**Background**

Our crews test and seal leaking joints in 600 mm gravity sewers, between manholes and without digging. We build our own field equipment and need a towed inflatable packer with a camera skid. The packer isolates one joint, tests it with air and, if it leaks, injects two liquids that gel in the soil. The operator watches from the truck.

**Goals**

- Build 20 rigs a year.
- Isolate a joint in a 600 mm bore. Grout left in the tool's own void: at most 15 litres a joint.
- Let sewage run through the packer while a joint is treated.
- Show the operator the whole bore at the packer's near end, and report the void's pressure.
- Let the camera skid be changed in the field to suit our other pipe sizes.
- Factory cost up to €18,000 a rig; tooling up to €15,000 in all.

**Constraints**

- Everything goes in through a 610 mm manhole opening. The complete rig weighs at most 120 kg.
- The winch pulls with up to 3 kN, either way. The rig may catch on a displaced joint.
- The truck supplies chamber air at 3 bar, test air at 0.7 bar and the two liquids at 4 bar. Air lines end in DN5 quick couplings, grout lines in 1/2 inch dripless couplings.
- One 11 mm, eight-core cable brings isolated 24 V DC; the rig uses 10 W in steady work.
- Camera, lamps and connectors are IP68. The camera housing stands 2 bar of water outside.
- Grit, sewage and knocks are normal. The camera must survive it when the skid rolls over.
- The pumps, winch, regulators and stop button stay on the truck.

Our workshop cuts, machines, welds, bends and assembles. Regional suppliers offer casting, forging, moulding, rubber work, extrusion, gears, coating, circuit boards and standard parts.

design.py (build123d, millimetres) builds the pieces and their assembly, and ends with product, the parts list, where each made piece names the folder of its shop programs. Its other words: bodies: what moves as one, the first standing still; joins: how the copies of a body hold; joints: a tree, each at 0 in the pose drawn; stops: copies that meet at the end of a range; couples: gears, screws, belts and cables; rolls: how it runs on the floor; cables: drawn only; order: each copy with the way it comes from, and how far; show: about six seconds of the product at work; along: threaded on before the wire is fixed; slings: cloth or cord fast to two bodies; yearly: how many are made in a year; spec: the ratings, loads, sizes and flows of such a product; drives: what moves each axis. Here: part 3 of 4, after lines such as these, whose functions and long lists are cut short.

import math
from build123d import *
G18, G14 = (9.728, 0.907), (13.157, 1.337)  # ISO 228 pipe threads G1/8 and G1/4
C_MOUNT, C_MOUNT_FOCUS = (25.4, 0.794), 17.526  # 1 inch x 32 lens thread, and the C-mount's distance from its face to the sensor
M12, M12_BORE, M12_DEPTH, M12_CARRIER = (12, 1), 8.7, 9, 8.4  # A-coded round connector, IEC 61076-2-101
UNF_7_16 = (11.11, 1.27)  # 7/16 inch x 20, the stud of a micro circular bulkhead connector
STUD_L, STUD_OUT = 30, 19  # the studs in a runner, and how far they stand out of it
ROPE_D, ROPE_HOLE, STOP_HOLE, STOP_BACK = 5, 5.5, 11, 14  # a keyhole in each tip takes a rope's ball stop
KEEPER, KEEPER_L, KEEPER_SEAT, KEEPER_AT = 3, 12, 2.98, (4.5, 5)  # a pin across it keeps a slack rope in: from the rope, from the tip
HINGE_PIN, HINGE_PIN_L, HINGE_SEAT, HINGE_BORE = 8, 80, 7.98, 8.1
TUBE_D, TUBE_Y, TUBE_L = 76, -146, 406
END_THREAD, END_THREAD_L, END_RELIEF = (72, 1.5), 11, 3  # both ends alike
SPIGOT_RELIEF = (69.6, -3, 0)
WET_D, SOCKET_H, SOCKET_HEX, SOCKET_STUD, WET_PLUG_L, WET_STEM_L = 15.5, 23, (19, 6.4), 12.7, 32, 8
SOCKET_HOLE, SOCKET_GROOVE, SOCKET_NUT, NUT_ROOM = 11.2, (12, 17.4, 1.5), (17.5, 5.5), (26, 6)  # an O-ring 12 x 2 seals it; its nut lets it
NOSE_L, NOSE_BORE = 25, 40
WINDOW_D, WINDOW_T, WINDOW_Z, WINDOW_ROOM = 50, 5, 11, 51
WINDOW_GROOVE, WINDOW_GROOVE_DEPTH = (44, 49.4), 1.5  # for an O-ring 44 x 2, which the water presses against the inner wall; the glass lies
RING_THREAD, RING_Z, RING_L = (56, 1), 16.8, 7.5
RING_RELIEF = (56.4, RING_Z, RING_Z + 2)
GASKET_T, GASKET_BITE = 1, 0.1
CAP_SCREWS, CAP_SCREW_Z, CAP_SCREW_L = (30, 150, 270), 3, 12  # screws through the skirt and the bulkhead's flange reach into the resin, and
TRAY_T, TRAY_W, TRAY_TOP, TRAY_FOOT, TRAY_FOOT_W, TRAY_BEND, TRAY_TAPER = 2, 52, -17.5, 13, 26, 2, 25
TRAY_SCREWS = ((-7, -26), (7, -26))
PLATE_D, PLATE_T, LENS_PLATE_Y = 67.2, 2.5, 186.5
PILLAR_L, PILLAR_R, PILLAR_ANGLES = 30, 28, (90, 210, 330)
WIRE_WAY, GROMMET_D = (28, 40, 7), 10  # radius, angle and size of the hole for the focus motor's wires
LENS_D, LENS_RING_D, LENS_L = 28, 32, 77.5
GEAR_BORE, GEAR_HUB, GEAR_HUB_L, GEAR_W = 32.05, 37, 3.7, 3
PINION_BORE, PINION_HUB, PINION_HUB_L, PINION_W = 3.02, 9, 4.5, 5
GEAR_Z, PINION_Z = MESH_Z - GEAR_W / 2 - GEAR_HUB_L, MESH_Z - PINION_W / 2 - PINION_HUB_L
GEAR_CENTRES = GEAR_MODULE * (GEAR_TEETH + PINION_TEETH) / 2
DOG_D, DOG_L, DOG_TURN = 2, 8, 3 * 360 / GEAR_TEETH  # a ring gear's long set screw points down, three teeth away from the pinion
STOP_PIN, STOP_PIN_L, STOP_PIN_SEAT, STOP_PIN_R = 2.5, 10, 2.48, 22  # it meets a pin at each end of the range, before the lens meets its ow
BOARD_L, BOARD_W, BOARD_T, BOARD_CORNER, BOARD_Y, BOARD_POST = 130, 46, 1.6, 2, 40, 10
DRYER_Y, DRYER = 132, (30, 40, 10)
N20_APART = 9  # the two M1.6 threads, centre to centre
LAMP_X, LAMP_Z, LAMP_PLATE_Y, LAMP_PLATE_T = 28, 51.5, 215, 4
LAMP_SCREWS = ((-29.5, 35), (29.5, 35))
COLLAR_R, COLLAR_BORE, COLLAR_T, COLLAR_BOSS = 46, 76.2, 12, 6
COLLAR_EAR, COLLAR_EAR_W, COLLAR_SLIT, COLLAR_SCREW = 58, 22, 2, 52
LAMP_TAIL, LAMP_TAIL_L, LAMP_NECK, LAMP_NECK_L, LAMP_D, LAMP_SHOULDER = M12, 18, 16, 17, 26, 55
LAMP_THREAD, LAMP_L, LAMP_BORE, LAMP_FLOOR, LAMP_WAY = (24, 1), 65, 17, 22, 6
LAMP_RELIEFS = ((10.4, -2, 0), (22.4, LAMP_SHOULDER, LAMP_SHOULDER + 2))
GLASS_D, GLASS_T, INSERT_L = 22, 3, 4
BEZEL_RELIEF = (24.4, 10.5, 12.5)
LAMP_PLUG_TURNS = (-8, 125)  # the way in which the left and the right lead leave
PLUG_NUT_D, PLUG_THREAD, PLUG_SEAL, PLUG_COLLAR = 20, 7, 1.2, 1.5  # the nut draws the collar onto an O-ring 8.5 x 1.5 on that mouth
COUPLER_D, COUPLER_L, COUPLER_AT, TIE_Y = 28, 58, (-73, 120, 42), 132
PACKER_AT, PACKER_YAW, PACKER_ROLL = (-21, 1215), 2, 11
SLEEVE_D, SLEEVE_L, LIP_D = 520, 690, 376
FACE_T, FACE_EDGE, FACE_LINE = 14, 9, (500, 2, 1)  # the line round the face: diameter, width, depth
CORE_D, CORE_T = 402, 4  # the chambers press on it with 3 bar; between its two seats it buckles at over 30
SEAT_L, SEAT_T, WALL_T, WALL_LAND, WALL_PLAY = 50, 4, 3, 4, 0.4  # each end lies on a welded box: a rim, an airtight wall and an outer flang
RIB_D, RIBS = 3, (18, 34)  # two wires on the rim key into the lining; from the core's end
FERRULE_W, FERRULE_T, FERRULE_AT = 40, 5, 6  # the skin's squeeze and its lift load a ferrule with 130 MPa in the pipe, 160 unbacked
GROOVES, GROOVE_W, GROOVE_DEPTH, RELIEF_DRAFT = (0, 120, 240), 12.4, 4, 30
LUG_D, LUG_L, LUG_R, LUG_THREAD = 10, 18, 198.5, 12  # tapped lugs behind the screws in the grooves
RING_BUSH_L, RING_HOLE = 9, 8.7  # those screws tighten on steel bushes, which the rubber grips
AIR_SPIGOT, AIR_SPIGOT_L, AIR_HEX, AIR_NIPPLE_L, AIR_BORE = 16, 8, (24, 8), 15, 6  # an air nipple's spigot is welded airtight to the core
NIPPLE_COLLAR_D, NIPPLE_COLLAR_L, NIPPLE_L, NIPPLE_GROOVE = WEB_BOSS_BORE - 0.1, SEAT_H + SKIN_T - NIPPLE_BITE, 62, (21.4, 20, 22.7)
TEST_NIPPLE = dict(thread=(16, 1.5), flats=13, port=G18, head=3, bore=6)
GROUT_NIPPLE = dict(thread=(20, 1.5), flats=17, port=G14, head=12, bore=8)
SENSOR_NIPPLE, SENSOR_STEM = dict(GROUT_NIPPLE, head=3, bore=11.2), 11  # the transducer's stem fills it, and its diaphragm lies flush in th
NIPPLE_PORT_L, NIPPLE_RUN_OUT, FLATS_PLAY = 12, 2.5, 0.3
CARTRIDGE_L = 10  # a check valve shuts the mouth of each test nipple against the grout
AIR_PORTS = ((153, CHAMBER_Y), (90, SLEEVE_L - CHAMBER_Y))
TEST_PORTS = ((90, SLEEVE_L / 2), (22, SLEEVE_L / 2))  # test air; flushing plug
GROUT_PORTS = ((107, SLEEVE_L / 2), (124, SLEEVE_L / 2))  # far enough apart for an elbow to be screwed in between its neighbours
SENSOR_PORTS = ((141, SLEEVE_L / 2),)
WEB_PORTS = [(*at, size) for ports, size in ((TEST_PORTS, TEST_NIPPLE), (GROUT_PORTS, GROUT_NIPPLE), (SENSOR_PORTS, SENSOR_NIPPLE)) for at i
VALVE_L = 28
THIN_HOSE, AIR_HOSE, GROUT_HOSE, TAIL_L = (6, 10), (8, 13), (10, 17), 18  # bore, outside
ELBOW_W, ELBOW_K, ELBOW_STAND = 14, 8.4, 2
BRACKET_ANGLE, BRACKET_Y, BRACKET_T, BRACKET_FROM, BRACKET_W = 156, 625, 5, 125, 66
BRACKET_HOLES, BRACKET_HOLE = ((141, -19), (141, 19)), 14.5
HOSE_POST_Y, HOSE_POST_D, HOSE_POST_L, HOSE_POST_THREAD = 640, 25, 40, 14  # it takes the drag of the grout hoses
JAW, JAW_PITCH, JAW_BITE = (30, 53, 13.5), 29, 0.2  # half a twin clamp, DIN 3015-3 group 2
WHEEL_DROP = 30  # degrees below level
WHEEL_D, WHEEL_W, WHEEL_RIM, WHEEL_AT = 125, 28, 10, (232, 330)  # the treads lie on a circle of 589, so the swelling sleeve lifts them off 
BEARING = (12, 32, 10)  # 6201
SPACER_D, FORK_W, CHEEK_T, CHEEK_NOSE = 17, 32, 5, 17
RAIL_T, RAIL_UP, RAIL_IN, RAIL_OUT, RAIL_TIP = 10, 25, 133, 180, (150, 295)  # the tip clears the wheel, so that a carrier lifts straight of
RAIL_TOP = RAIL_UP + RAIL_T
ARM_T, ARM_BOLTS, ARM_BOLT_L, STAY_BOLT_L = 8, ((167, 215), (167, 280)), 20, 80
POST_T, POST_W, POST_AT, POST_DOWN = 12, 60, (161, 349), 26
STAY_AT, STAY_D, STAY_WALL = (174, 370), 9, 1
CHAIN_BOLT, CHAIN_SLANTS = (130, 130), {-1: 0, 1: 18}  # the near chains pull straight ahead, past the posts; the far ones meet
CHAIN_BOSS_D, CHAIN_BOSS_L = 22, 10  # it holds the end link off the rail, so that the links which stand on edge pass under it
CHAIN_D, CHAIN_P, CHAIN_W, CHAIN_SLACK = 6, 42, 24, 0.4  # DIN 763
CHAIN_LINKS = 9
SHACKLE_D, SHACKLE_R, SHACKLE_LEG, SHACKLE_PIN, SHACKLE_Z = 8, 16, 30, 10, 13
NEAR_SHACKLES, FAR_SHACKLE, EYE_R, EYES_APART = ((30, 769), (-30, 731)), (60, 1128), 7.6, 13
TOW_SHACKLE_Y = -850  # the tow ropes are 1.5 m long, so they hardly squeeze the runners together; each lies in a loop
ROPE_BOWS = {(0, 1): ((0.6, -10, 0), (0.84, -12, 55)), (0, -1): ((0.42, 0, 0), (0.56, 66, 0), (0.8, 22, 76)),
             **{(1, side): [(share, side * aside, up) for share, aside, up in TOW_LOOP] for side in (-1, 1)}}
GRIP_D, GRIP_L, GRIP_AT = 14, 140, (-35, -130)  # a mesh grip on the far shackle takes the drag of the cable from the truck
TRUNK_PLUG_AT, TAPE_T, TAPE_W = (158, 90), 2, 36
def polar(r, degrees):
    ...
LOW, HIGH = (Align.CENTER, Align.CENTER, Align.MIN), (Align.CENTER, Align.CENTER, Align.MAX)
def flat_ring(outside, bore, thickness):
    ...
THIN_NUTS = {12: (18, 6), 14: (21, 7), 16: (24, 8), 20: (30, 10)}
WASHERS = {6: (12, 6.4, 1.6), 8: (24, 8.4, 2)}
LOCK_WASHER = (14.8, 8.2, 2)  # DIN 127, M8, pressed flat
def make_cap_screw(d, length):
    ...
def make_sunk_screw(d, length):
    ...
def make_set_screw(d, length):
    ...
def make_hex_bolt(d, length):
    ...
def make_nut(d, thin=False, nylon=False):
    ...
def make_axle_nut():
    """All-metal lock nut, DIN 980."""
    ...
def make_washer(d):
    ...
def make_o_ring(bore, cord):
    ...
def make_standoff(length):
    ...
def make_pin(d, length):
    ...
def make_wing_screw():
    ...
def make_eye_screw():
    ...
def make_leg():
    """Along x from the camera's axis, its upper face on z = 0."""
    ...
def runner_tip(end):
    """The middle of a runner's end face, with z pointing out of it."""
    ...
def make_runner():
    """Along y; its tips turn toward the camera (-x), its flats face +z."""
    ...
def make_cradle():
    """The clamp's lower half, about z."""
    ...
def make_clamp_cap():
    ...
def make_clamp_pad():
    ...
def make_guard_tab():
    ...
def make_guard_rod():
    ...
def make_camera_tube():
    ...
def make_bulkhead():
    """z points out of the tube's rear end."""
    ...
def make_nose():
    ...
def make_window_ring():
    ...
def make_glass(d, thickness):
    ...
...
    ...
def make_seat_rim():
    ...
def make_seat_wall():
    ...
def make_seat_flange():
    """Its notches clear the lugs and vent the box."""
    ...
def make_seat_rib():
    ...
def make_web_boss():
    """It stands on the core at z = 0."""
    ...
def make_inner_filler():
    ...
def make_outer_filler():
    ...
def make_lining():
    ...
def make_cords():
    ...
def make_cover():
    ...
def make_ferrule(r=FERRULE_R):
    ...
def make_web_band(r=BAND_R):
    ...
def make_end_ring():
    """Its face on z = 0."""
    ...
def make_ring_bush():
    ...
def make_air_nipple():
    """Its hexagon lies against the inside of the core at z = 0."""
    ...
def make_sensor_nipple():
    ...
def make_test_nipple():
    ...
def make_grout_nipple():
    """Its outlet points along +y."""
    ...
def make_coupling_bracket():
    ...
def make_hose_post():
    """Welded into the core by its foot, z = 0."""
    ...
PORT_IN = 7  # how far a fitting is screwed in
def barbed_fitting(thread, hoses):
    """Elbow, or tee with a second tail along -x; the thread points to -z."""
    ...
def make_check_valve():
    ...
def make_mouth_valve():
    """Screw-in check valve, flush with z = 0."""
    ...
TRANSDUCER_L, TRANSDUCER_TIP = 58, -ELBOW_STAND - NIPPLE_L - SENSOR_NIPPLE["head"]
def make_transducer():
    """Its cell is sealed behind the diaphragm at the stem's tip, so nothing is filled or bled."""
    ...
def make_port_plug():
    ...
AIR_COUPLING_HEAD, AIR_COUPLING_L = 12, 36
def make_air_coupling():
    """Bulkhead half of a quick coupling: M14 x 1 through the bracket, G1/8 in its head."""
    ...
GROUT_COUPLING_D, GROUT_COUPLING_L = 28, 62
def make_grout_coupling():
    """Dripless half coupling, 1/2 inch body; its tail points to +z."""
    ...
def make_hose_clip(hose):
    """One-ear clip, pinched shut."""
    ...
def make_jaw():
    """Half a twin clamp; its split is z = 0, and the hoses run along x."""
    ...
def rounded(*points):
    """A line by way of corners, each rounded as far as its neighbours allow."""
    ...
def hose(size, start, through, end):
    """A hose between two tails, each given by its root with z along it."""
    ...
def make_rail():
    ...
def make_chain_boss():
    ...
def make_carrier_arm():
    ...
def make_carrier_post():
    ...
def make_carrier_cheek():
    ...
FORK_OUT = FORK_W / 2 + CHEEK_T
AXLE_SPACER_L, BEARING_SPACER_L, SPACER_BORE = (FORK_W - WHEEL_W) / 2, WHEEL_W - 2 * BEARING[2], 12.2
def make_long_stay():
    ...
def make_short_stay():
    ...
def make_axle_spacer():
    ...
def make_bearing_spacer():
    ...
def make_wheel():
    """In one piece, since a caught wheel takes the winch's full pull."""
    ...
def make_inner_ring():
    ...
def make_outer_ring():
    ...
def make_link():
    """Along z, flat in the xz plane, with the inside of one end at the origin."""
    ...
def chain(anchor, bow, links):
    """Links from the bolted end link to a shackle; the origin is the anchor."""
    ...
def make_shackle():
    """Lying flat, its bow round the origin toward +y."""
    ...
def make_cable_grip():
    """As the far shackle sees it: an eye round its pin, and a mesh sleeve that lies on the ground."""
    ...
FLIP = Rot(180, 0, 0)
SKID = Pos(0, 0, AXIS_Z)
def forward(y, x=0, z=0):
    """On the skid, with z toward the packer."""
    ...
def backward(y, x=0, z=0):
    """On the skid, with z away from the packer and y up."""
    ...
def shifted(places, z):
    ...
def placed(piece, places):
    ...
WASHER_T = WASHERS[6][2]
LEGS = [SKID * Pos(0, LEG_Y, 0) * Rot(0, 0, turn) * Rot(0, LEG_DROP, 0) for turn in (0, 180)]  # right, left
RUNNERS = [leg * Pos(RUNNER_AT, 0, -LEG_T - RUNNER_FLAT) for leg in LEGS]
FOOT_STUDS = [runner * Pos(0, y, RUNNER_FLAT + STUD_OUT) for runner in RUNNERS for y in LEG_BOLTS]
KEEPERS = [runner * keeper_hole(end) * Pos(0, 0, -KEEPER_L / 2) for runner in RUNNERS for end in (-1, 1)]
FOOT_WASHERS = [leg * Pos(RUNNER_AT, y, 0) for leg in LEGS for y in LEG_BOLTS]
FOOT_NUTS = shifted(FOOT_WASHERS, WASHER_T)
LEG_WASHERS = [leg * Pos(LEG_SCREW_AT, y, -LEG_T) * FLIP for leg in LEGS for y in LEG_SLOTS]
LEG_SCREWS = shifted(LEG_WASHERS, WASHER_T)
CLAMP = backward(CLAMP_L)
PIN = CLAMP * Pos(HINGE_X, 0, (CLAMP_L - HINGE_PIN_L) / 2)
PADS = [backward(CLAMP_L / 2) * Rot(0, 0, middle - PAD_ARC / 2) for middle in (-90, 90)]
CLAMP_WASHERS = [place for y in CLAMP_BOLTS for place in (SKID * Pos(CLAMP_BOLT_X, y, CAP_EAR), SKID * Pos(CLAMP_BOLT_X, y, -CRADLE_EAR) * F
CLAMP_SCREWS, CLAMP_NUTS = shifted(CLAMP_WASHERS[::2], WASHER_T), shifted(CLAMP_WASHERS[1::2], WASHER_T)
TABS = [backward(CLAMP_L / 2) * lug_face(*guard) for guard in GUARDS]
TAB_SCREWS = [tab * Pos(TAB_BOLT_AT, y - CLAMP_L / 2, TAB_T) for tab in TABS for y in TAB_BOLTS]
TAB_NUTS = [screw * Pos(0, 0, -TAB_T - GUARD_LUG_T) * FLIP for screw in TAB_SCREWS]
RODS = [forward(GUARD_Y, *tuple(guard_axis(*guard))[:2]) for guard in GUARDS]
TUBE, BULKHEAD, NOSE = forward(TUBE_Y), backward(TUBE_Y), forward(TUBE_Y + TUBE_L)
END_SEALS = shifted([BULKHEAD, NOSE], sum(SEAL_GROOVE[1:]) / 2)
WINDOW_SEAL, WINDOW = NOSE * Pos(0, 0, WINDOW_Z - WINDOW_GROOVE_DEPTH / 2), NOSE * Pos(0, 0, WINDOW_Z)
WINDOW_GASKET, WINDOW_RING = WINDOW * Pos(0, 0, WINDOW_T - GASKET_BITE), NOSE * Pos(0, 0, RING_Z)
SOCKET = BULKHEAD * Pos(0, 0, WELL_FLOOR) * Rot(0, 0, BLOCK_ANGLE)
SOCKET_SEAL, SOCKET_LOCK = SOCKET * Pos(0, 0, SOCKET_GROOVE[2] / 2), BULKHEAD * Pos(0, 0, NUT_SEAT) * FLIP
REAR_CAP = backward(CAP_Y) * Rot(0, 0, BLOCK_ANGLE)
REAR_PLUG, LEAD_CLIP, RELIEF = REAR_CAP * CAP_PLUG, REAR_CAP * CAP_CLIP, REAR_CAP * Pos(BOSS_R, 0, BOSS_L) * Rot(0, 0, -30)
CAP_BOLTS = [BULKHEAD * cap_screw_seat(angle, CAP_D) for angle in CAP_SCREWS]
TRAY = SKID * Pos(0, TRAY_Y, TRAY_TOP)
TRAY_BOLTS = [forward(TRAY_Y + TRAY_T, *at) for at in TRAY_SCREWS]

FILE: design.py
PLATE_BOLTS = [backward(LENS_PLATE_Y - TRAY_T, *at) for at in TRAY_SCREWS]
PLATE_NUTS = [forward(LENS_PLATE_Y + PLATE_T, *at) for at in TRAY_SCREWS]
BOARD_POSTS = [TRAY * Pos(x, y, 0) for x, y in TRAY_HOLES]
BOARD = SKID * Pos(0, BOARD_Y, TRAY_TOP + BOARD_POST)
BOARD_SCREWS = shifted(BOARD_POSTS, BOARD_POST + BOARD_T) + [post * Pos(0, 0, -TRAY_T) * FLIP for post in BOARD_POSTS]
DRYER_PLACE = SKID * Pos(0, DRYER_Y, TRAY_TOP)
PLATE_Y = [LENS_PLATE_Y + k * (PILLAR_L + PLATE_T) for k in (0, 1)]  # backs of the iris and the focus stage
LENS_PLATE, FOCUS_PLATE = [backward(y + PLATE_T) for y in PLATE_Y]
MODULE, GROMMET = forward(LENS_PLATE_Y), forward(LENS_PLATE_Y, *polar(*WIRE_WAY[:2]))
MODULE_BOLTS = [forward(LENS_PLATE_Y + PLATE_T, x, z) for x, z in MODULE_HOLES]
PILLAR_PLACES = [forward(LENS_PLATE_Y + PLATE_T, x, z) for x, z in PILLARS]
PILLAR_SCREWS = [backward(LENS_PLATE_Y, x, z) for x, z in PILLARS] + shifted(PILLAR_PLACES, PILLAR_L + PLATE_T)
LENS = forward(LENS_PLATE_Y + PLATE_T + LENS_SEAT)
LENS_GLASS = forward(LENS_PLATE_Y + PLATE_T + LENS_L - 2.5)
LENS_RING_PLACES = [LENS * Pos(0, 0, z) for z in LENS_RINGS]
RING_GEARS = [forward(y + PLATE_T + GEAR_Z) * Rot(0, 0, side * DOG_TURN) for y, side in zip(PLATE_Y, STAGE_SIDES)]
STOP_PINS = [forward(y, *at) for k, y in enumerate(PLATE_Y) for at in stop_pins(k)]
MOTORS = [forward(y, side * GEAR_CENTRES) * Rot(0, 0, -90 * side) for y, side in zip(PLATE_Y, STAGE_SIDES)]
MOTOR_BOLTS = [motor * Pos(x * N20_APART / 2, 0, PLATE_T) for motor in MOTORS for x in (-1, 1)]
PINIONS = shifted(MOTORS, PLATE_T + PINION_Z)
SET_SCREW_L = 3
GEAR_SETS = [gear * Pos(0, LENS_RING_D / 2 + DOG_L, GEAR_HUB_L / 2) * Rot(-90, 0, 0) for gear in RING_GEARS]
PINION_SETS = [pinion * Pos(0, 1 + SET_SCREW_L, PINION_HUB_L / 2) * Rot(-90, 0, 0) for pinion in PINIONS]

# lamps
LAMP_Y = LAMP_PLATE_Y + LAMP_PLATE_T
LAMP_PLATE, COLLAR = backward(LAMP_Y), backward(LAMP_Y + COLLAR_T)
LAMP_BOLTS = [backward(LAMP_PLATE_Y, x, z) for x, z in LAMP_SCREWS]
COLLAR_BOLT = COLLAR * Pos(COLLAR_EAR_W / 2, -COLLAR_SCREW, COLLAR_T / 2) * Rot(0, 90, 0)
LAMP_BODIES = [forward(LAMP_Y, x, z) for x, z in LAMPS]
LAMP_NUTS = [backward(LAMP_PLATE_Y, x, z) for x, z in LAMPS]
INSERTS = [backward(LAMP_Y - LAMP_TAIL_L, x, z) * Rot(0, 0, turn) for (x, z), turn in zip(LAMPS, LAMP_PLUG_TURNS)]
HOLDERS, BULBS = (shifted(LAMP_BODIES, z) for z in (LAMP_FLOOR, LAMP_FLOOR + 9))
LAMP_GLASSES = shifted(LAMP_BODIES, LAMP_L + GASKET_T - 2 * GASKET_BITE)
LAMP_GASKETS = shifted(LAMP_GLASSES, GASKET_BITE - GASKET_T) + shifted(LAMP_GLASSES, GLASS_T - GASKET_BITE)
HOOD, BEZEL = shifted(LAMP_BODIES, LAMP_SHOULDER)

# packer
LYING = Pos(*PACKER_AT, SLEEVE_D / 2) * Rot(0, 0, PACKER_YAW)
ROLLED = LYING * Rot(0, -PACKER_ROLL, 0)
PACKER = ROLLED * Rot(-90, 0, 0)
END_RINGS = [PACKER * FLIP, PACKER * Pos(0, 0, SLEEVE_L)]
RING_BUSHES = [face * Pos(*polar(LUG_R, a), -FACE_T) for face in END_RINGS for a in GROOVES]
RING_WASHERS, RING_BOLTS = shifted(RING_BUSHES, RING_BUSH_L), shifted(RING_BUSHES, RING_BUSH_L + WASHER_T)
LUGS = [bush * FLIP for bush in RING_BUSHES]
SEATS = [face * Pos(0, 0, -FACE_T) * FLIP for face in END_RINGS]
SEAT_FLANGES, SEAT_WALLS, FERRULES = (shifted(SEATS, z) for z in (WALL_LAND, SEAT_L - WALL_LAND - WALL_T, FERRULE_AT))

SEAT_RIBS = [rim * Pos(0, 0, z) for rim in SEATS for z in RIBS[::-1]]


def in_core(ports, width):
    """Where something so wide lies against the inside of the core."""
    return [PACKER * radial(*at, math.sqrt((CORE_D / 2 - CORE_T) ** 2 - (width / 2) ** 2)) for at in ports]


WEB_BOSSES = [PACKER * radial(angle, z, CORE_D / 2) * FLIP for angle, z, _ in WEB_PORTS]
WEB_NIPPLES = [boss * Pos(0, 0, NIPPLE_COLLAR_L) * FLIP for boss in WEB_BOSSES]
TEST_NIPPLES, GROUT_NIPPLES, SENSOR_PORT = WEB_NIPPLES[:2], WEB_NIPPLES[2:4], WEB_NIPPLES[4]
NIPPLE_SEALS = shifted(WEB_NIPPLES, sum(NIPPLE_GROOVE[1:]) / 2)
AIR_NIPPLES, SMALL_NUTS, LARGE_NUTS = in_core(AIR_PORTS, AIR_HEX[0]), in_core(TEST_PORTS, THIN_NUTS[16][0]), in_core(GROUT_PORTS + SENSOR_PORTS, THIN_NUTS[20][0])
AIR_ELBOW, AIR_TEE = (port * Rot(0, 0, turn) for port, turn in zip(shifted(AIR_NIPPLES, AIR_NIPPLE_L + ELBOW_STAND), (75, 215)))
TEST_ELBOW, PORT_PLUG, *VALVES, TRANSDUCER = shifted(WEB_NIPPLES, NIPPLE_L + ELBOW_STAND)
MOUTH_VALVES = [place * FLIP for place in shifted(TEST_NIPPLES, -TEST_NIPPLE["head"])]
PLUGS = [*INSERTS, TRANSDUCER * Pos(0, 0, TRANSDUCER_L)]  # left lamp, right lamp, transducer
PLUG_SEALS = shifted(PLUGS, PLUG_SEAL / 2)
NOZZLES = [place * Rot(0, 0, turn) for place, turn in zip(GROUT_NIPPLES, (180, 0))]
GROUT_ELBOWS = shifted(VALVES, VALVE_L + ELBOW_STAND)
BRACKET = PACKER * Pos(0, 0, BRACKET_Y) * Rot(0, 0, -BRACKET_ANGLE)
AIR_COUPLINGS = [BRACKET * Pos(*at) * FLIP for at in BRACKET_HOLES]
COUPLING_NUTS = [BRACKET * Pos(*at, BRACKET_T) for at in BRACKET_HOLES]
THIN_ELBOWS = [TEST_ELBOW] + [place * Rot(0, 0, -128) for place in shifted(AIR_COUPLINGS, AIR_COUPLING_HEAD + ELBOW_STAND)]
HOSE_POST, = in_core([((GROUT_PORTS[0][0] + GROUT_PORTS[1][0]) / 2, HOSE_POST_Y)], HOSE_POST_D)
JAWS = [HOSE_POST * Pos(0, 0, HOSE_POST_L + JAW[2]) * turn for turn in (FLIP, Pos())]
JAW_WASHER, JAW_BOLT = (JAWS[1] * Pos(0, 0, JAW[2] + z) for z in (0, WASHERS[8][2]))
GROUT_COUPLINGS = [LYING * Pos(x, 1390, (GROUT_COUPLING_D - SLEEVE_D) / 2) * Rot(90, 0, 0) for x in (-138, -176)]


def tail(fitting, side=1):
    return fitting * Pos(side * ELBOW_W / 2, 0, ELBOW_K) * Rot(0, 90 * side, 0)


def in_bore(*points):
    """Points of (angle, distance from the near face, radius)."""
    return [(PACKER * radial(*point)).position for point in points]


def by_packer(*points):
    """Points of (across, along, up) from the middle of the packer's near face."""
    return [(LYING * Pos(*point)).position for point in points]


def through_jaws(elbow):
    """The straight run of that elbow's hose in the clamp."""
    y = math.copysign(JAW_PITCH / 2, (JAWS[1].inverse() * elbow).position.Y)
    return [(JAWS[1] * Pos(x, y, 0)).position for x in (-135, 100)]


HOSES = {  # size, tail, way, tail
    "Air bridge hose": (AIR_HOSE, tail(AIR_ELBOW), in_bore((120, 205, 180), (99, 280, 174), (98, 410, 173)), tail(AIR_TEE)),
    "Air feed hose": (THIN_HOSE, tail(AIR_TEE, -1), in_bore((78, 606, 152), (98, 622, 106)), tail(THIN_ELBOWS[1])),
    "Test hose": (THIN_HOSE, tail(TEST_ELBOW), in_bore((92, 470, 142), (112, 560, 102)), tail(THIN_ELBOWS[2])),
    "Yellow grout hose": (GROUT_HOSE, tail(GROUT_ELBOWS[0]), through_jaws(GROUT_ELBOWS[0]) + by_packer((-76, 850, 45), (-82, 980, -15), (-96, 1130, -120), (-132, 1280, -226)), GROUT_COUPLINGS[0]),
    "Red grout hose": (GROUT_HOSE, tail(GROUT_ELBOWS[1]), through_jaws(GROUT_ELBOWS[1]) + by_packer((-105, 850, 30), (-109, 980, -20), (-124, 1130, -120), (-168, 1280, -226)), GROUT_COUPLINGS[1]),
}
THIN_CLIPS, AIR_CLIPS, GROUT_CLIPS = (shifted([end for size, a, _, b in HOSES.values() if size == kind for end in (a, b)], TAIL_L / 2) for kind in (THIN_HOSE, AIR_HOSE, GROUT_HOSE))


def make_hose(name):
    """About the packer's near face."""
    size, start, through, end = HOSES[name]
    home = PACKER.inverse()
    return hose(size, home * start, [(home * Pos(point)).position for point in through], home * end)


# wheel carriers
CORNERS = ((1, -1), (-1, -1), (1, 1), (-1, 1))  # right and left at the near end


def carrier(corner, r=0, y=0, up=0):
    """x points outward and y away from the end face, so z is up on one hand and down on the other."""
    side, end = corner
    out = Vector(side * math.cos(math.radians(WHEEL_DROP)), 0, -math.sin(math.radians(WHEEL_DROP)))
    return ROLLED * Location(Plane((0, SLEEVE_L * (end > 0), 0), x_dir=out, z_dir=out.cross(Vector(0, end, 0)))) * Pos(r, y, side * end * up)


def upright(corner, r, y, up, way=1):
    return carrier(corner, r, y, up) * (Pos() if corner[0] * corner[1] * way > 0 else FLIP)


def flat(corner, low, thickness):
    return carrier(corner, up=low + thickness * (corner[0] * corner[1] < 0))


RAILS = [upright(corner, 0, -SLEEVE_L / 2, RAIL_UP) for corner in CORNERS[:2]]
ARMS = [flat(corner, RAIL_TOP, ARM_T) for corner in CORNERS]
POSTS = [upright(corner, *POST_AT, -POST_DOWN) for corner in CORNERS]
CHEEKS = [flat(corner, low, CHEEK_T) for corner in CORNERS for low in (FORK_W / 2, -FORK_OUT)]
INNER_WASHERS, OUTER_WASHERS, STAY_SCREWS = ([upright(corner, *at, RAIL_TOP + ARM_T) for corner in CORNERS] for at in (*ARM_BOLTS, STAY_AT))
ARM_WASHERS, INNER_SCREWS, OUTER_SCREWS = INNER_WASHERS + OUTER_WASHERS, shifted(INNER_WASHERS, LOCK_WASHER[2]), shifted(OUTER_WASHERS, LOCK_WASHER[2])
WING_SCREWS, EYE_SCREWS = OUTER_SCREWS[::2], STAY_SCREWS[::2]  # on the right; the left has plain bolts
ARM_SCREWS, STAY_BOLTS = INNER_SCREWS + OUTER_SCREWS[1::2], STAY_SCREWS[1::2]
LONG_STAYS, SHORT_STAYS = ([upright(corner, *STAY_AT, low) for corner in CORNERS] for low in (-FORK_W / 2, FORK_OUT))
STAY_NUTS, AXLES = ([upright(corner, *at, -FORK_OUT, -1) for corner in CORNERS] for at in (STAY_AT, WHEEL_AT))
WHEELS = [upright(corner, *WHEEL_AT, 0) for corner in CORNERS]
AXLE_NUTS, BEARING_SPACERS = shifted(WHEELS, FORK_OUT), shifted(WHEELS, -BEARING_SPACER_L / 2)
BEARINGS = [wheel * turn * Pos(0, 0, BEARING_SPACER_L / 2) for wheel in WHEELS for turn in (Pos(), FLIP)]
AXLE_SPACERS = shifted(BEARINGS, BEARING[2])

# tow gear
CHAIN_SCREWS = [upright(corner, *CHAIN_BOLT, RAIL_TOP) for corner in CORNERS]
CHAIN_BOSSES = [upright(corner, *CHAIN_BOLT, RAIL_UP, -1) for corner in CORNERS]
CHAIN_WASHERS = shifted(CHAIN_BOSSES, CHAIN_BOSS_L + CHAIN_D)
CHAIN_NUTS = shifted(CHAIN_WASHERS, WASHERS[8][2])
END_LINKS = [carrier(corner, *CHAIN_BOLT, RAIL_UP - CHAIN_BOSS_L - CHAIN_D / 2) * Rot(0, 0, CHAIN_SLANTS[corner[1]]) * Rot(-90, 0, 0) * Pos(0, 0, -4.05) for corner in CORNERS]
ANCHORS = [link * Pos(0, 0, CHAIN_P + CHAIN_D - CHAIN_W / 2) * Rot(90, 0, 0) for link in END_LINKS]
SHACKLES = [*[Pos(*at, SHACKLE_Z) for at in NEAR_SHACKLES],  # between skid and packer, right and left
            Pos(0, TOW_SHACKLE_Y, SHACKLE_Z) * Rot(0, 0, 180),  # for the winch's rope
            LYING * Pos(*FAR_SHACKLE, SHACKLE_Z - SLEEVE_D / 2) * Rot(0, 0, 180)]  # for the return rope
CHAINS = [Pos(anchor.position) for anchor in ANCHORS]


def make_chain(k):
    return chain(ANCHORS[k], SHACKLES[k if CORNERS[k][1] < 0 else -1], CHAIN_LINKS)


def rope_line(k, side):
    """Of the bridle (0) or the tow (1), on that side as its shackle sees it: the stop in the runner, the eye round the shackle's pin, and the way between."""
    tip = SHACKLES[2 if k else side < 0].inverse() * RUNNERS[(side < 0) != k] * runner_tip(side)
    stop, eye = tip * Pos(0, 0, -STOP_BACK), Vector(k * side * EYES_APART / 2, -SHACKLE_LEG, 0)
    neck, clear = eye - Vector(0, 34, 0), (tip * Pos(0, 0, 25)).position
    return stop, eye, neck, rounded(stop.position, clear, *[clear + (neck - clear) * share + Vector(x, 0, z) for share, x, z in ROPE_BOWS[k, side]], neck - Vector(0, 40, 0), neck)


def make_rope(k, side):
    stop, eye, neck, path = rope_line(k, side)
    with BuildPart() as rope:
        with BuildSketch(Plane(stop)):
            Circle(ROPE_D / 2)
        sweep(path=path)
        with Locations(stop):
            Sphere(STOP_HOLE / 2 - 0.4, rotation=(0, 90, 0))
        with Locations(Location(eye, (0, 90, 0))):
            Torus(EYE_R, ROPE_D / 2)
        with Locations(Location(neck - Vector(0, 1, 0), (-90, 0, 0))):  # the ferrule
            Cylinder(ROPE_D, 28, align=LOW)
    return rope.part


# cable fittings
COUPLERS = [forward(COUPLER_AT[1], *COUPLER_AT[::2]),  # on the left guard rod
            upright(CORNERS[1], *TRUNK_PLUG_AT, RAIL_TOP + COUPLER_D / 2) * Rot(-90, 0, 0),  # on the left rail
            upright(CORNERS[2], TRUNK_PLUG_AT[0], 36, RAIL_UP - COUPLER_D / 2) * Rot(-90, 0, 0),  # under the right rail
            LYING * Pos(FAR_SHACKLE[0] - GRIP_AT[0], 1520, (COUPLER_D - SLEEVE_D) / 2) * Rot(-90, 0, 0)]
CABLE_PLUGS = [coupler * turn for coupler in COUPLERS[:3] for turn in (FLIP, Pos())] + [COUPLERS[3] * FLIP]
CABLE_TIE = backward(TIE_Y, *COUPLER_AT[::2])
RUNNER_TAPE = RUNNERS[1] * runner_tip(-1) * Pos(0, 0, -TAPE_W / 2 - 4)
RAIL_TAPES = [upright(CORNERS[1], TRUNK_PLUG_AT[0], TRUNK_PLUG_AT[1] - 20, RAIL_TOP) * Rot(90, 0, 0), upright(CORNERS[2], TRUNK_PLUG_AT[0], 36, RAIL_UP, -1) * Rot(90, 0, 0)]


if __name__ == "__main__":
    washer, nut_m6, m3x6, set_screw = make_washer(6), make_nut(6, nylon=True), make_cap_screw(3, 6), make_set_screw(2, SET_SCREW_L)
    assembly = Compound(children=[
        PACKER * make_core(),  # Core-1
        *placed(make_rail(), RAILS),  # Rail
        *placed(make_chain_boss(), CHAIN_BOSSES),  # Chain boss
        *placed(make_core_lug(), LUGS),  # Core lug
        BRACKET * make_coupling_bracket(),  # Coupling bracket-1
        *placed(make_seat_wall(), SEAT_WALLS),  # Seat wall
        *placed(make_seat_flange(), SEAT_FLANGES),  # Seat flange
        *placed(make_seat_rim(), SEATS),  # Seat rim
        *placed(make_seat_rib(), SEAT_RIBS),  # Seat rib
        *placed(make_web_boss(), WEB_BOSSES),  # Web boss
        PACKER * make_inner_filler(),  # Inner filler-1
        PACKER * make_outer_filler(),  # Outer filler-1
        PACKER * make_lining(),  # Sleeve lining-1
        PACKER * make_cords(),  # Sleeve cords-1
        PACKER * make_cover(),  # Sleeve cover-1
        *placed(make_ferrule(), FERRULES),  # Ferrule
        PACKER * make_web_band(),  # Web band-1
        *placed(make_end_ring(), END_RINGS),  # Sleeve end ring
        *placed(make_ring_bush(), RING_BUSHES),  # Ring bush
        *placed(washer, RING_WASHERS),  # Ring washer
        *placed(make_hex_bolt(6, 20), RING_BOLTS),  # Ring bolt
        *placed(make_air_nipple(), AIR_NIPPLES),  # Air nipple
        *placed(make_test_nipple(), TEST_NIPPLES),  # Test nipple
        *placed(make_grout_nipple(), NOZZLES),  # Grout nipple
        SENSOR_PORT * make_sensor_nipple(),  # Sensor nipple-1
        *placed(make_o_ring(21, 2), NIPPLE_SEALS),  # Nipple seal
        *placed(make_mouth_valve(), MOUTH_VALVES),  # Mouth valve
        *placed(make_nut(16, thin=True), SMALL_NUTS),  # Small nipple nut
        *placed(make_nut(20, thin=True), LARGE_NUTS),  # Large nipple nut
        AIR_ELBOW * barbed_fitting(G18, [AIR_HOSE[0]]),  # Air elbow-1
        AIR_TEE * barbed_fitting(G18, [AIR_HOSE[0], THIN_HOSE[0]]),  # Air tee-1
        *placed(barbed_fitting(G18, [THIN_HOSE[0]]), THIN_ELBOWS),  # Thin elbow
        *placed(barbed_fitting(G14, [GROUT_HOSE[0]]), GROUT_ELBOWS),  # Grout elbow
        *placed(make_check_valve(), VALVES),  # Check valve
        TRANSDUCER * make_transducer(),  # Pressure transducer-1
        PORT_PLUG * make_port_plug(),  # Port plug-1
        *placed(make_air_coupling(), AIR_COUPLINGS),  # Air coupling
        *placed(make_nut(14, thin=True), COUPLING_NUTS),  # Coupling nut
        *placed(make_grout_coupling(), GROUT_COUPLINGS),  # Grout coupling
        PACKER * make_hose("Air bridge hose"),  # Air bridge hose-1
        PACKER * make_hose("Air feed hose"),  # Air feed hose-1
        PACKER * make_hose("Test hose"),  # Test hose-1
        PACKER * make_hose("Yellow grout hose"),  # Yellow grout hose-1
        PACKER * make_hose("Red grout hose"),  # Red grout hose-1
        *placed(make_hose_clip(THIN_HOSE), THIN_CLIPS),  # Thin hose clip
        *placed(make_hose_clip(AIR_HOSE), AIR_CLIPS),  # Air hose clip
        *placed(make_hose_clip(GROUT_HOSE), GROUT_CLIPS),  # Grout hose clip
        HOSE_POST * make_hose_post(),  # Hose post-1
        *placed(make_jaw(), JAWS),  # Hose jaw
        JAW_WASHER * make_washer(8),  # Jaw washer-1
        JAW_BOLT * make_hex_bolt(8, 40),  # Jaw bolt-1
        *placed(make_carrier_arm(), ARMS),  # Carrier arm
        *placed(make_carrier_post(), POSTS),  # Carrier post
        *placed(make_carrier_cheek(), CHEEKS),  # Carrier cheek
        *placed(flat_ring(*LOCK_WASHER), ARM_WASHERS),  # Arm washer
        *placed(make_hex_bolt(8, ARM_BOLT_L), ARM_SCREWS),  # Arm bolt
        *placed(make_wing_screw(), WING_SCREWS),  # Wing screw
        *placed(make_eye_screw(), EYE_SCREWS),  # Eye screw
        *placed(make_hex_bolt(6, STAY_BOLT_L), STAY_BOLTS),  # Stay bolt
        *placed(make_long_stay(), LONG_STAYS),  # Long stay
        *placed(make_short_stay(), SHORT_STAYS),  # Short stay
        *placed(nut_m6, STAY_NUTS),  # Stay nut
        *placed(make_wheel(), WHEELS),  # Wheel
        *placed(make_inner_ring(), BEARINGS),  # Bearing inner ring
        *placed(make_outer_ring(), BEARINGS),  # Bearing outer ring
        *placed(make_bearing_spacer(), BEARING_SPACERS),  # Bearing spacer
        *placed(make_axle_spacer(), AXLE_SPACERS),  # Axle spacer
        *placed(make_hex_bolt(12, 55), AXLES),  # Axle bolt
        *placed(make_axle_nut(), AXLE_NUTS),  # Axle nut
        *placed(make_sunk_screw(8, 40), CHAIN_SCREWS),  # Chain screw
        *placed(make_washer(8), CHAIN_WASHERS),  # Chain washer
        *placed(make_nut(8, nylon=True), CHAIN_NUTS),  # Chain nut
        *placed(make_link(), END_LINKS),  # End link
        CHAINS[0] * make_chain(0),  # Near right chain-1
        CHAINS[1] * make_chain(1),  # Near left chain-1
        CHAINS[2] * make_chain(2),  # Far right chain-1
        CHAINS[3] * make_chain(3),  # Far left chain-1
        *placed(make_shackle(), SHACKLES),  # Shackle
        SHACKLES[0] * make_rope(0, 1),  # Right bridle rope-1
        SHACKLES[1] * make_rope(0, -1),  # Left bridle rope-1
        SHACKLES[2] * make_rope(1, -1),  # Right tow rope-1
        SHACKLES[2] * make_rope(1, 1),  # Left tow rope-1
        SHACKLES[3] * make_cable_grip(),  # Cable grip-1
        *placed(make_runner(), RUNNERS),  # Runner
        *placed(make_pin(KEEPER, KEEPER_L), KEEPERS),  # Keeper pin
        *placed(make_leg(), LEGS),  # Leg
        *placed(make_set_screw(6, STUD_L), FOOT_STUDS),  # Foot stud
        *placed(washer, FOOT_WASHERS),  # Foot washer
        *placed(nut_m6, FOOT_NUTS),  # Foot nut
        *placed(washer, LEG_WASHERS),  # Leg washer
        *placed(make_cap_screw(6, 20), LEG_SCREWS),  # Leg screw
        CLAMP * make_cradle(),  # Cradle-1
        CLAMP * make_clamp_cap(),  # Clamp cap-1
        PIN * make_pin(HINGE_PIN, HINGE_PIN_L),  # Hinge pin-1
        *placed(make_clamp_pad(), PADS),  # Clamp pad
        *placed(washer, CLAMP_WASHERS),  # Clamp washer
        *placed(make_hex_bolt(6, 35), CLAMP_SCREWS),  # Clamp bolt
        *placed(nut_m6, CLAMP_NUTS),  # Clamp nut
        *placed(make_guard_tab(), TABS),  # Guard tab
        *placed(make_guard_rod(), RODS),  # Guard rod
        *placed(make_cap_screw(5, 25), TAB_SCREWS),  # Tab screw
        *placed(make_nut(5, nylon=True), TAB_NUTS),  # Tab nut
        TUBE * make_camera_tube(),  # Camera tube-1
        BULKHEAD * make_bulkhead(),  # Bulkhead-1
        NOSE * make_nose(),  # Nose-1
        *placed(make_o_ring(65, 2), END_SEALS),  # End seal
        WINDOW_SEAL * make_o_ring(WINDOW_GROOVE[0], 2),  # Window seal-1
        WINDOW * make_glass(WINDOW_D, WINDOW_T),  # Window-1
        WINDOW_GASKET * make_window_gasket(),  # Window gasket-1
        WINDOW_RING * make_window_ring(),  # Window ring-1
        SOCKET * make_rear_socket(),  # Rear socket-1
        SOCKET_SEAL * make_o_ring(SOCKET_GROOVE[0], 2),  # Socket seal-1
        SOCKET_LOCK * make_socket_nut(),  # Socket nut-1
        REAR_PLUG * make_rear_plug(),  # Rear plug-1
        REAR_CAP * make_rear_cap(),  # Rear cap-1
        *placed(make_cap_screw(3, CAP_SCREW_L), CAP_BOLTS),  # Rear cap screw
        REAR_CAP * make_potting(),  # Potting resin-1
        RELIEF * make_bend_relief(),  # Bend relief-1
        LEAD_CLIP * make_lead_clip(),  # Lead clip-1
        TRAY * make_tray(),  # Tray-1
        *placed(m3x6, TRAY_BOLTS),  # Tray screw
        *placed(make_cap_screw(3, 10), PLATE_BOLTS),  # Plate screw
        *placed(make_nut(3, nylon=True), PLATE_NUTS),  # Plate nut
        *placed(make_standoff(BOARD_POST), BOARD_POSTS),  # Board post
        BOARD * make_board(),  # Camera board-1
        *placed(m3x6, BOARD_SCREWS),  # Board screw
        DRYER_PLACE * make_dryer(),  # Desiccant-1
        LENS_PLATE * make_lens_plate(),  # Lens plate-1
        GROMMET * make_grommet(),  # Grommet-1
        FOCUS_PLATE * make_focus_plate(),  # Focus plate-1
        MODULE * make_sensor_module(),  # Sensor module-1
        *placed(m3x6, MODULE_BOLTS),  # Module screw
        *placed(make_standoff(PILLAR_L), PILLAR_PLACES),  # Pillar
        *placed(make_cap_screw(3, 8), PILLAR_SCREWS),  # Pillar screw
        LENS * make_lens_barrel(),  # Lens barrel-1
        LENS_GLASS * make_lens_glass(),  # Lens glass-1
        *placed(make_lens_ring(), LENS_RING_PLACES),  # Lens ring
        *placed(make_ring_gear(), RING_GEARS),  # Ring gear
        *placed(make_set_screw(DOG_D, DOG_L), GEAR_SETS),  # Gear set screw
        *placed(make_pin(STOP_PIN, STOP_PIN_L), STOP_PINS),  # Stop pin
        *placed(make_n20_motor(), MOTORS),  # Gear motor
        *placed(make_n20_shaft(), MOTORS),  # Motor shaft
        *placed(make_cap_screw(1.6, 4), MOTOR_BOLTS),  # Motor screw
        *placed(make_pinion(), PINIONS),  # Pinion
        *placed(set_screw, PINION_SETS),  # Pinion set screw
        COLLAR * make_lamp_collar(),  # Lamp collar-1
        COLLAR_BOLT * make_cap_screw(5, 20),  # Collar screw-1
        LAMP_PLATE * make_lamp_plate(),  # Lamp plate-1
        *placed(make_cap_screw(5, 12), LAMP_BOLTS),  # Lamp plate screw
        *placed(make_lamp_body(), LAMP_BODIES),  # Lamp body
        *placed(make_nut(12, thin=True), LAMP_NUTS),  # Lamp nut
        *placed(make_plug(), PLUGS),  # Elbow plug
        *placed(make_plug_nut(), PLUGS),  # Plug nut
        *placed(make_o_ring(8.5, 1.5), PLUG_SEALS),  # Plug seal
        *placed(make_lamp_insert(), INSERTS),  # Lamp insert
        *placed(make_lamp_holder(), HOLDERS),  # Bulb holder
        *placed(make_bulb(), BULBS),  # Bulb
        *placed(make_lamp_gasket(), LAMP_GASKETS),  # Lamp gasket
        *placed(make_glass(GLASS_D, GLASS_T), LAMP_GLASSES),  # Lamp glass
        HOOD * make_lamp_hood(),  # Lamp hood-1
        BEZEL * make_lamp_bezel(),  # Lamp bezel-1
        *placed(make_coupling_ring(), COUPLERS),  # Connector shell
        *placed(make_cable_plug(), CABLE_PLUGS),  # Connector boot
        CABLE_TIE * make_cable_tie(),  # Cable tie-1
        RUNNER_TAPE * make_runner_tape(),  # Runner tape-1
        *placed(make_rail_tape(), RAIL_TAPES),  # Rail tape
    ])

# ================================================================ the product
STAINLESS, ALUMINIUM, RUBBER = "stainless steel 304", "aluminium 6061-T6", "rubber NR"
LEG_ALLOY, CORD_FABRIC = "aluminium 7075-T6", "fabric"  # the fabric is crimped nylon cord, 2100 dtex x 2, coated with the sleeve's rubber
BRIGHT, DARK, BLACK, SLEEVE_BLACK = "stainless steel", "#4b4f52 paint", "#38333a anodised aluminium", "black rubber"
HOSE_RED, HOSE_YELLOW = "#a81c1c plastic", "#d9a514 plastic"


def made(name, material, finish, *threads, **more):
    return {name: {"folder": name.lower().replace(" ", "_"), "material": material, "finish": finish, **({"threads": list(threads)} if threads else {}), **more}}


def bought(name, what, material=None, finish=None, *threads, **more):
    given = {"bought": what, "material": material, "finish": finish, "threads": list(threads), **more}
    return {name: {key: value for key, value in given.items() if value}}


def standard(**names):
    return {name.replace("_", " "): {"bought": what, "material": "stainless steel A2", "finish": BRIGHT} for name, what in names.items()}


def male(thread, z0, z1, at=(0, 0)):
    return {"male": True, "d": thread[0], "pitch": thread[1], "from": [*at, z0], "to": [*at, z1]}


def female(thread, z0, z1, at=(0, 0)):
    return {**male(thread, z0, z1, at), "male": False}


def nipple_threads(size):
    return male(size["thread"], NIPPLE_COLLAR_L + NIPPLE_RUN_OUT, NIPPLE_L), female(size["port"], NIPPLE_L, NIPPLE_L - NIPPLE_PORT_L)


def some(name, *numbers):
    return [f"{name}-{k}" for k in numbers]


def every(name, places):
    return some(name, *range(1, len(places) + 1))


def one(*names):
    return [f"{name}-1" for name in names]


def xyz(v):
    return [round(c, 4) for c in v]


M3, M6, M8 = (3, 0.5), (6, 1), (8, 1.25)
PORT_THREAD_L = -PORT_IN - ELBOW_STAND
PLUG_UNIT = "moulded elbow plug M12x1 with coupling nut, A-coded, 4 pins, IP68"
MOTOR, LENS_UNIT = "micro metal gear motor N20, 6 V, 30 rpm", "C-mount lens 6 mm f/1.4 with iris and focus rings"
LAMP_UNIT, CONNECTOR, CHAIN = "LED spot G4 24 V 3 W, 280 lm, 60 degrees, in an aluminium sleeve, with ceramic holder", "in-line cable connector, 8 pins, IP68", "link chain DIN763 6 x 42, zinc-plated"

pieces = {
    **made("Core", STAINLESS, BRIGHT), **made("Rail", STAINLESS, BRIGHT), **made("Core lug", STAINLESS, BRIGHT), **made("Coupling bracket", STAINLESS, BRIGHT),
    **made("Hose post", STAINLESS, BRIGHT), **made("Ring bush", STAINLESS, BRIGHT), **made("Chain boss", STAINLESS, BRIGHT), **made("Web boss", STAINLESS, BRIGHT),
    **made("Seat wall", STAINLESS, BRIGHT), **made("Seat flange", STAINLESS, BRIGHT), **made("Seat rim", STAINLESS, BRIGHT), **made("Seat rib", STAINLESS, BRIGHT),
    **made("Ferrule", STAINLESS, BRIGHT, set=True), **made("Web band", STAINLESS, BRIGHT, set=True),
    **made("Inner filler", RUBBER, SLEEVE_BLACK), **made("Outer filler", RUBBER, SLEEVE_BLACK),
    **made("Sleeve lining", RUBBER, SLEEVE_BLACK), **made("Sleeve cords", CORD_FABRIC, SLEEVE_BLACK), **made("Sleeve cover", RUBBER, SLEEVE_BLACK),
    **made("Sleeve end ring", RUBBER, SLEEVE_BLACK),
    **made("Air nipple", STAINLESS, BRIGHT, female(G18, AIR_NIPPLE_L, AIR_NIPPLE_L - NIPPLE_PORT_L)),
    **made("Test nipple", STAINLESS, BRIGHT, *nipple_threads(TEST_NIPPLE), female(G14, -TEST_NIPPLE["head"], NIPPLE_PORT_L - TEST_NIPPLE["head"])),
    **made("Grout nipple", STAINLESS, BRIGHT, *nipple_threads(GROUT_NIPPLE)), **made("Sensor nipple", STAINLESS, BRIGHT, *nipple_threads(SENSOR_NIPPLE)),
    **made("Carrier arm", STAINLESS, DARK), **made("Carrier post", STAINLESS, DARK), **made("Carrier cheek", STAINLESS, DARK), **made("Wheel", ALUMINIUM, BLACK),
    **made("Long stay", STAINLESS, BRIGHT), **made("Short stay", STAINLESS, BRIGHT), **made("Axle spacer", STAINLESS, BRIGHT), **made("Bearing spacer", STAINLESS, BRIGHT),
    **made("Runner", STAINLESS, BRIGHT), **made("Leg", LEG_ALLOY, BLACK), **made("Cradle", ALUMINIUM, BLACK), **made("Clamp cap", ALUMINIUM, BLACK),
    **made("Clamp pad", "rubber EPDM", SLEEVE_BLACK), **made("Guard tab", STAINLESS, BRIGHT), **made("Guard rod", STAINLESS, BRIGHT),
    **made("Camera tube", STAINLESS, BRIGHT, female(END_THREAD, 0, END_THREAD_L), female(END_THREAD, TUBE_L, TUBE_L - END_THREAD_L)),
    **made("Bulkhead", STAINLESS, BRIGHT, male(END_THREAD, -END_THREAD_L, SPIGOT_RELIEF[1])),
    **made("Nose", STAINLESS, BRIGHT, male(END_THREAD, -END_THREAD_L, SPIGOT_RELIEF[1]), female(RING_THREAD, NOSE_L, RING_RELIEF[2])),
    **made("Window ring", "brass C360", "brass", male(RING_THREAD, 0, RING_L)), **made("Window gasket", "rubber NBR", SLEEVE_BLACK),
    **made("Rear cap", "rubber CR", SLEEVE_BLACK), **made("Tray", "aluminium 5052-H32", "aluminium"), **made("Camera board", "FR4", "green"),
    **made("Lens plate", ALUMINIUM, "aluminium"), **made("Focus plate", ALUMINIUM, "aluminium"),
    **made("Ring gear", ALUMINIUM, "aluminium"), **made("Pinion", "brass C360", "brass"),
    **made("Lamp collar", ALUMINIUM, BLACK), **made("Lamp plate", ALUMINIUM, BLACK), **made("Lamp gasket", "silicone", SLEEVE_BLACK),
    **made("Lamp body", ALUMINIUM, "#55565a anodised aluminium", male(LAMP_TAIL, -LAMP_TAIL_L, LAMP_RELIEFS[0][1]), male(LAMP_THREAD, LAMP_RELIEFS[1][2], LAMP_L)),
    **made("Lamp bezel", ALUMINIUM, BLACK, female(LAMP_THREAD, 0, BEZEL_RELIEF[1])), **made("Lamp hood", ALUMINIUM, BLACK, female(LAMP_THREAD, 0, BEZEL_RELIEF[1])),
    **standard(Ring_washer="ISO7089 M6", Ring_bolt="ISO4017 M6x20", Small_nipple_nut="ISO4035 M16x1.5", Large_nipple_nut="ISO4035 M20x1.5", Coupling_nut="ISO4035 M14x1",
               Arm_bolt="ISO4017 M8x20", Stay_bolt="ISO4017 M6x80", Stay_nut="ISO7040 M6", Axle_bolt="ISO4017 M12x55", Chain_screw="ISO10642 M8x40", Chain_nut="ISO7040 M8",
               Jaw_bolt="ISO4017 M8x40", Foot_stud="ISO4026 M6x30", Foot_washer="ISO7089 M6", Foot_nut="ISO7040 M6", Leg_washer="ISO7089 M6",
               Hinge_pin="ISO2338 8x80", Clamp_washer="ISO7089 M6", Clamp_bolt="ISO4017 M6x35", Clamp_nut="ISO7040 M6", Tab_screw="ISO4762 M5x25", Tab_nut="ISO7040 M5",
               Tray_screw="ISO4762 M3x6", Plate_screw="ISO4762 M3x10", Plate_nut="ISO10511 M3", Board_screw="ISO4762 M3x6", Module_screw="ISO4762 M3x6", Pillar_screw="ISO4762 M3x8", Motor_screw="ISO4762 M1.6x4",
               Keeper_pin="ISO2338 3x12", Stop_pin="ISO2338 2.5x10", Rear_cap_screw="ISO4762 M3x12",
               Gear_set_screw="ISO4026 M2x8", Pinion_set_screw="ISO4026 M2x3", Collar_screw="ISO4762 M5x20", Lamp_plate_screw="ISO4762 M5x12", Lamp_nut="ISO4035 M12x1",
               Chain_washer="large washer ISO7093 M8", Jaw_washer="large washer ISO7093 M8", Arm_washer="spring lock washer DIN127 M8"),
    # Screws and studs that have neither lock nut nor lock washer get threadlocker; pipe threads get sealant, the housing's threads grease.
    **bought("Leg screw", "ISO4762 M6x20", "stainless steel A4-80", BRIGHT),
    **bought("Axle nut", "all-metal lock nut M12, DIN 980", "stainless steel A2", BRIGHT, female((12, 1.75), 0, 12)),
    **{f"Bearing {ring} ring": {"bought": "BEARING 6201", "material": "stainless steel 440C", "finish": BRIGHT} for ring in ("inner", "outer")},  # sealed, 2RS
    **bought("Hose jaw", "half of a twin hose clamp DIN 3015-3, 17 mm", "PP", "black plastic"),
    **bought("Potting resin", "polyurethane potting resin", "resin", "black plastic", grams=120), **bought("Lead clip", "one-ear hose clip 9 mm", STAINLESS, BRIGHT),
    **bought("Lamp insert", "contact insert for an M12 plug, A-coded, 4 pins", "PA6", "black plastic"),
    **bought("End seal", "ORING 65x2", "rubber NBR"), **bought("Window seal", "ORING 44x2", "rubber NBR"), **bought("Plug seal", "ORING 8.5x1.5", "rubber NBR"),
    **bought("Nipple seal", "ORING 21x2", "rubber NBR"), **bought("Socket seal", "ORING 12x2", "rubber NBR"),
    **bought("Air elbow", "elbow hose barb fitting R1/8, hose 8 mm", "brass", "brass", male(G18, 0, PORT_THREAD_L)),
    **bought("Air tee", "branch tee hose barb fitting R1/8, hoses 8 and 6 mm", "brass", "brass", male(G18, 0, PORT_THREAD_L)),
    **bought("Thin elbow", "elbow hose barb fitting R1/8, hose 6 mm", "brass", "brass", male(G18, 0, PORT_THREAD_L)),
    **bought("Grout elbow", "elbow hose barb fitting R1/4, hose 10 mm", "stainless steel 316", BRIGHT, male(G14, 0, PORT_THREAD_L)),
    **bought("Check valve", "check valve R1/4 male, G1/4 female, opens at 2.2 bar", "stainless steel 316", BRIGHT, male(G14, 0, PORT_THREAD_L), female(G14, VALVE_L, VALVE_L - 10)),
    **bought("Mouth valve", "screw-in cartridge check valve G1/4, opens at 0.05 bar", "stainless steel 316", BRIGHT, male(G14, 0, -CARTRIDGE_L)),
    **bought("Pressure transducer", "flush-diaphragm pressure transducer R1/4, stem 11 x 67, with M12 socket, 0 to 4 bar, 24 V, 4 to 20 mA, IP68", "stainless steel 316", BRIGHT,
             male(G14, 0, PORT_THREAD_L), male(M12, TRANSDUCER_L, TRANSDUCER_L - M12_DEPTH), grams=130),
    **bought("Port plug", "hexagon screw plug R1/8", "stainless steel 316", BRIGHT, male(G18, 0, PORT_THREAD_L)),
    **bought("Air coupling", "bulkhead quick coupling plug DN5, M14x1, G1/8 female", "brass", "brass", male((14, 1), 0, -14), female(G18, AIR_COUPLING_HEAD, 2)),
    **bought("Grout coupling", "dripless quick coupling 1/2 inch, hose 10 mm", "stainless steel 316", BRIGHT),
    **{name: {"bought": f"braided EPDM hose {size[0]} x {size[1]}, 20 bar, {name.lower()}", "material": "rubber EPDM", "finish": HOSE_YELLOW if "Yellow" in name else HOSE_RED, "flexible": True}
       for name, (size, *_) in HOSES.items()},
    **{name: {"bought": f"one-ear hose clip {size[1]} mm", "material": STAINLESS, "finish": BRIGHT}
       for name, size in (("Thin hose clip", THIN_HOSE), ("Air hose clip", AIR_HOSE), ("Grout hose clip", GROUT_HOSE))},
    **bought("Wing screw", "wing screw M8 x 20, DIN 316", "stainless steel A2", BRIGHT, male(M8, 0, -ARM_BOLT_L)),
    **bought("Eye screw", "eye screw M6 x 80 with collar", "stainless steel A2", BRIGHT, male(M6, 25 - STAY_BOLT_L, -STAY_BOLT_L)),
    **bought("End link", "end link of " + CHAIN, "mild steel", "zinc steel"),
    **{f"{name} chain": {"bought": f"{CHAIN}, {CHAIN_LINKS} links, {name.lower()}", "material": "mild steel", "finish": "zinc steel"}
       for name in ("Near right", "Near left", "Far right", "Far left")},
    **bought("Shackle", "wide D shackle 8 mm with screw pin, 750 kg", "stainless steel 316", BRIGHT),
    **{f"{side} {kind} rope": {"bought": f"wire rope 5 mm, 7 x 19, with swaged eye and ball stop, {side.lower()} {kind}", "material": "stainless wire rope", "finish": "#9a9a92 paint", "grams": grams}
       for side in ("Right", "Left") for kind, grams in (("bridle", 70), ("tow", 200))},
    **bought("Cable grip", "wire mesh cable grip with offset eye, for 11 mm cable, 2 kN", "stainless wire rope", "#9a9a92 paint", grams=45),
    **bought("Window", "toughened glass disc 50 x 5", "glass", "clear"), **bought("Lamp glass", "toughened glass disc 22 x 3", "glass", "clear"),
    **bought("Rear socket", "wet-mate micro circular bulkhead connector, 8 pins, 7/16-20 UNF, IP68", "brass", "nickel", male(UNF_7_16, 0, -SOCKET_STUD), grams=45),
    **bought("Socket nut", "thin nut 7/16-20 UNF", "brass", "nickel", female(UNF_7_16, 0, SOCKET_NUT[1])),
    **bought("Rear plug", "wet-mate micro circular in-line connector, push-on plug, 8 pins, moulded in polyurethane, with pigtail, IP68", "TPU", "black plastic"),
    **bought("Bend relief", "rubber bend relief with spigot and flange, for 9 mm cable", "rubber CR", SLEEVE_BLACK),
    **bought("Board post", "hexagon standoff M3 x 10, female-female", "brass", "brass", female(M3, 0, BOARD_POST)),
    **bought("Pillar", "hexagon standoff M3 x 30, female-female", "brass", "brass", female(M3, 0, 8), female(M3, PILLAR_L, PILLAR_L - 8)),
    **bought("Grommet", "soft rubber wire grommet, bore 4, hole 7, plate 2.5", "rubber CR", SLEEVE_BLACK),
    **bought("Desiccant", "self-adhesive silica gel capsule 10 g", "silica gel in PET", "white plastic", grams=12),
    **bought("Sensor module", "colour CCD board camera 1/2 inch with C-mount, 12 V 1.5 W", "aluminium", "black plastic", female(C_MOUNT, PLATE_T + LENS_SEAT, 0),
             *[female(M3, 0, -7, at) for at in MODULE_HOLES], grams=35),
    **bought("Lens barrel", LENS_UNIT, "aluminium", "black paint", male(C_MOUNT, 0, -3.8), grams=110),
    **bought("Lens ring", LENS_UNIT, "aluminium", "black paint"), **bought("Lens glass", LENS_UNIT, "glass", "clear"),
    **bought("Gear motor", MOTOR, "steel", "zinc steel", *[female((1.6, 0.35), 0, -1.5, (x * N20_APART / 2, 0)) for x in (-1, 1)], grams=8.5),
    **bought("Motor shaft", MOTOR, "steel", "steel", grams=1.5),
    **bought("Elbow plug", PLUG_UNIT, "PA6", "#3c3e3e plastic"), **bought("Plug nut", PLUG_UNIT, "PA6", "#3c3e3e plastic", female(M12, -PLUG_THREAD, 0)),
    **bought("Bulb holder", LAMP_UNIT, "ceramic", "white plastic"), **bought("Bulb", LAMP_UNIT, "aluminium", "aluminium", grams=10),
    **bought("Connector shell", CONNECTOR, "brass", "nickel", grams=70), **bought("Connector boot", CONNECTOR, "PA6", "#3c3e3e plastic", grams=25),
    **bought("Cable tie", "black nylon tie, 4.8 wide, its tail left on", "PA6", "black plastic"),
    **bought("Runner tape", "PVC tape, wound round runner and cable", "PVC tape", "#ecebc4 plastic"), **bought("Rail tape", "PVC tape, wound round rail and connector", "PVC tape", "#ecebc4 plastic"),
}

WHEEL_NAMES = ("near right wheel", "near left wheel", "far right wheel", "far left wheel")
STAGES = ("iris", "focus")
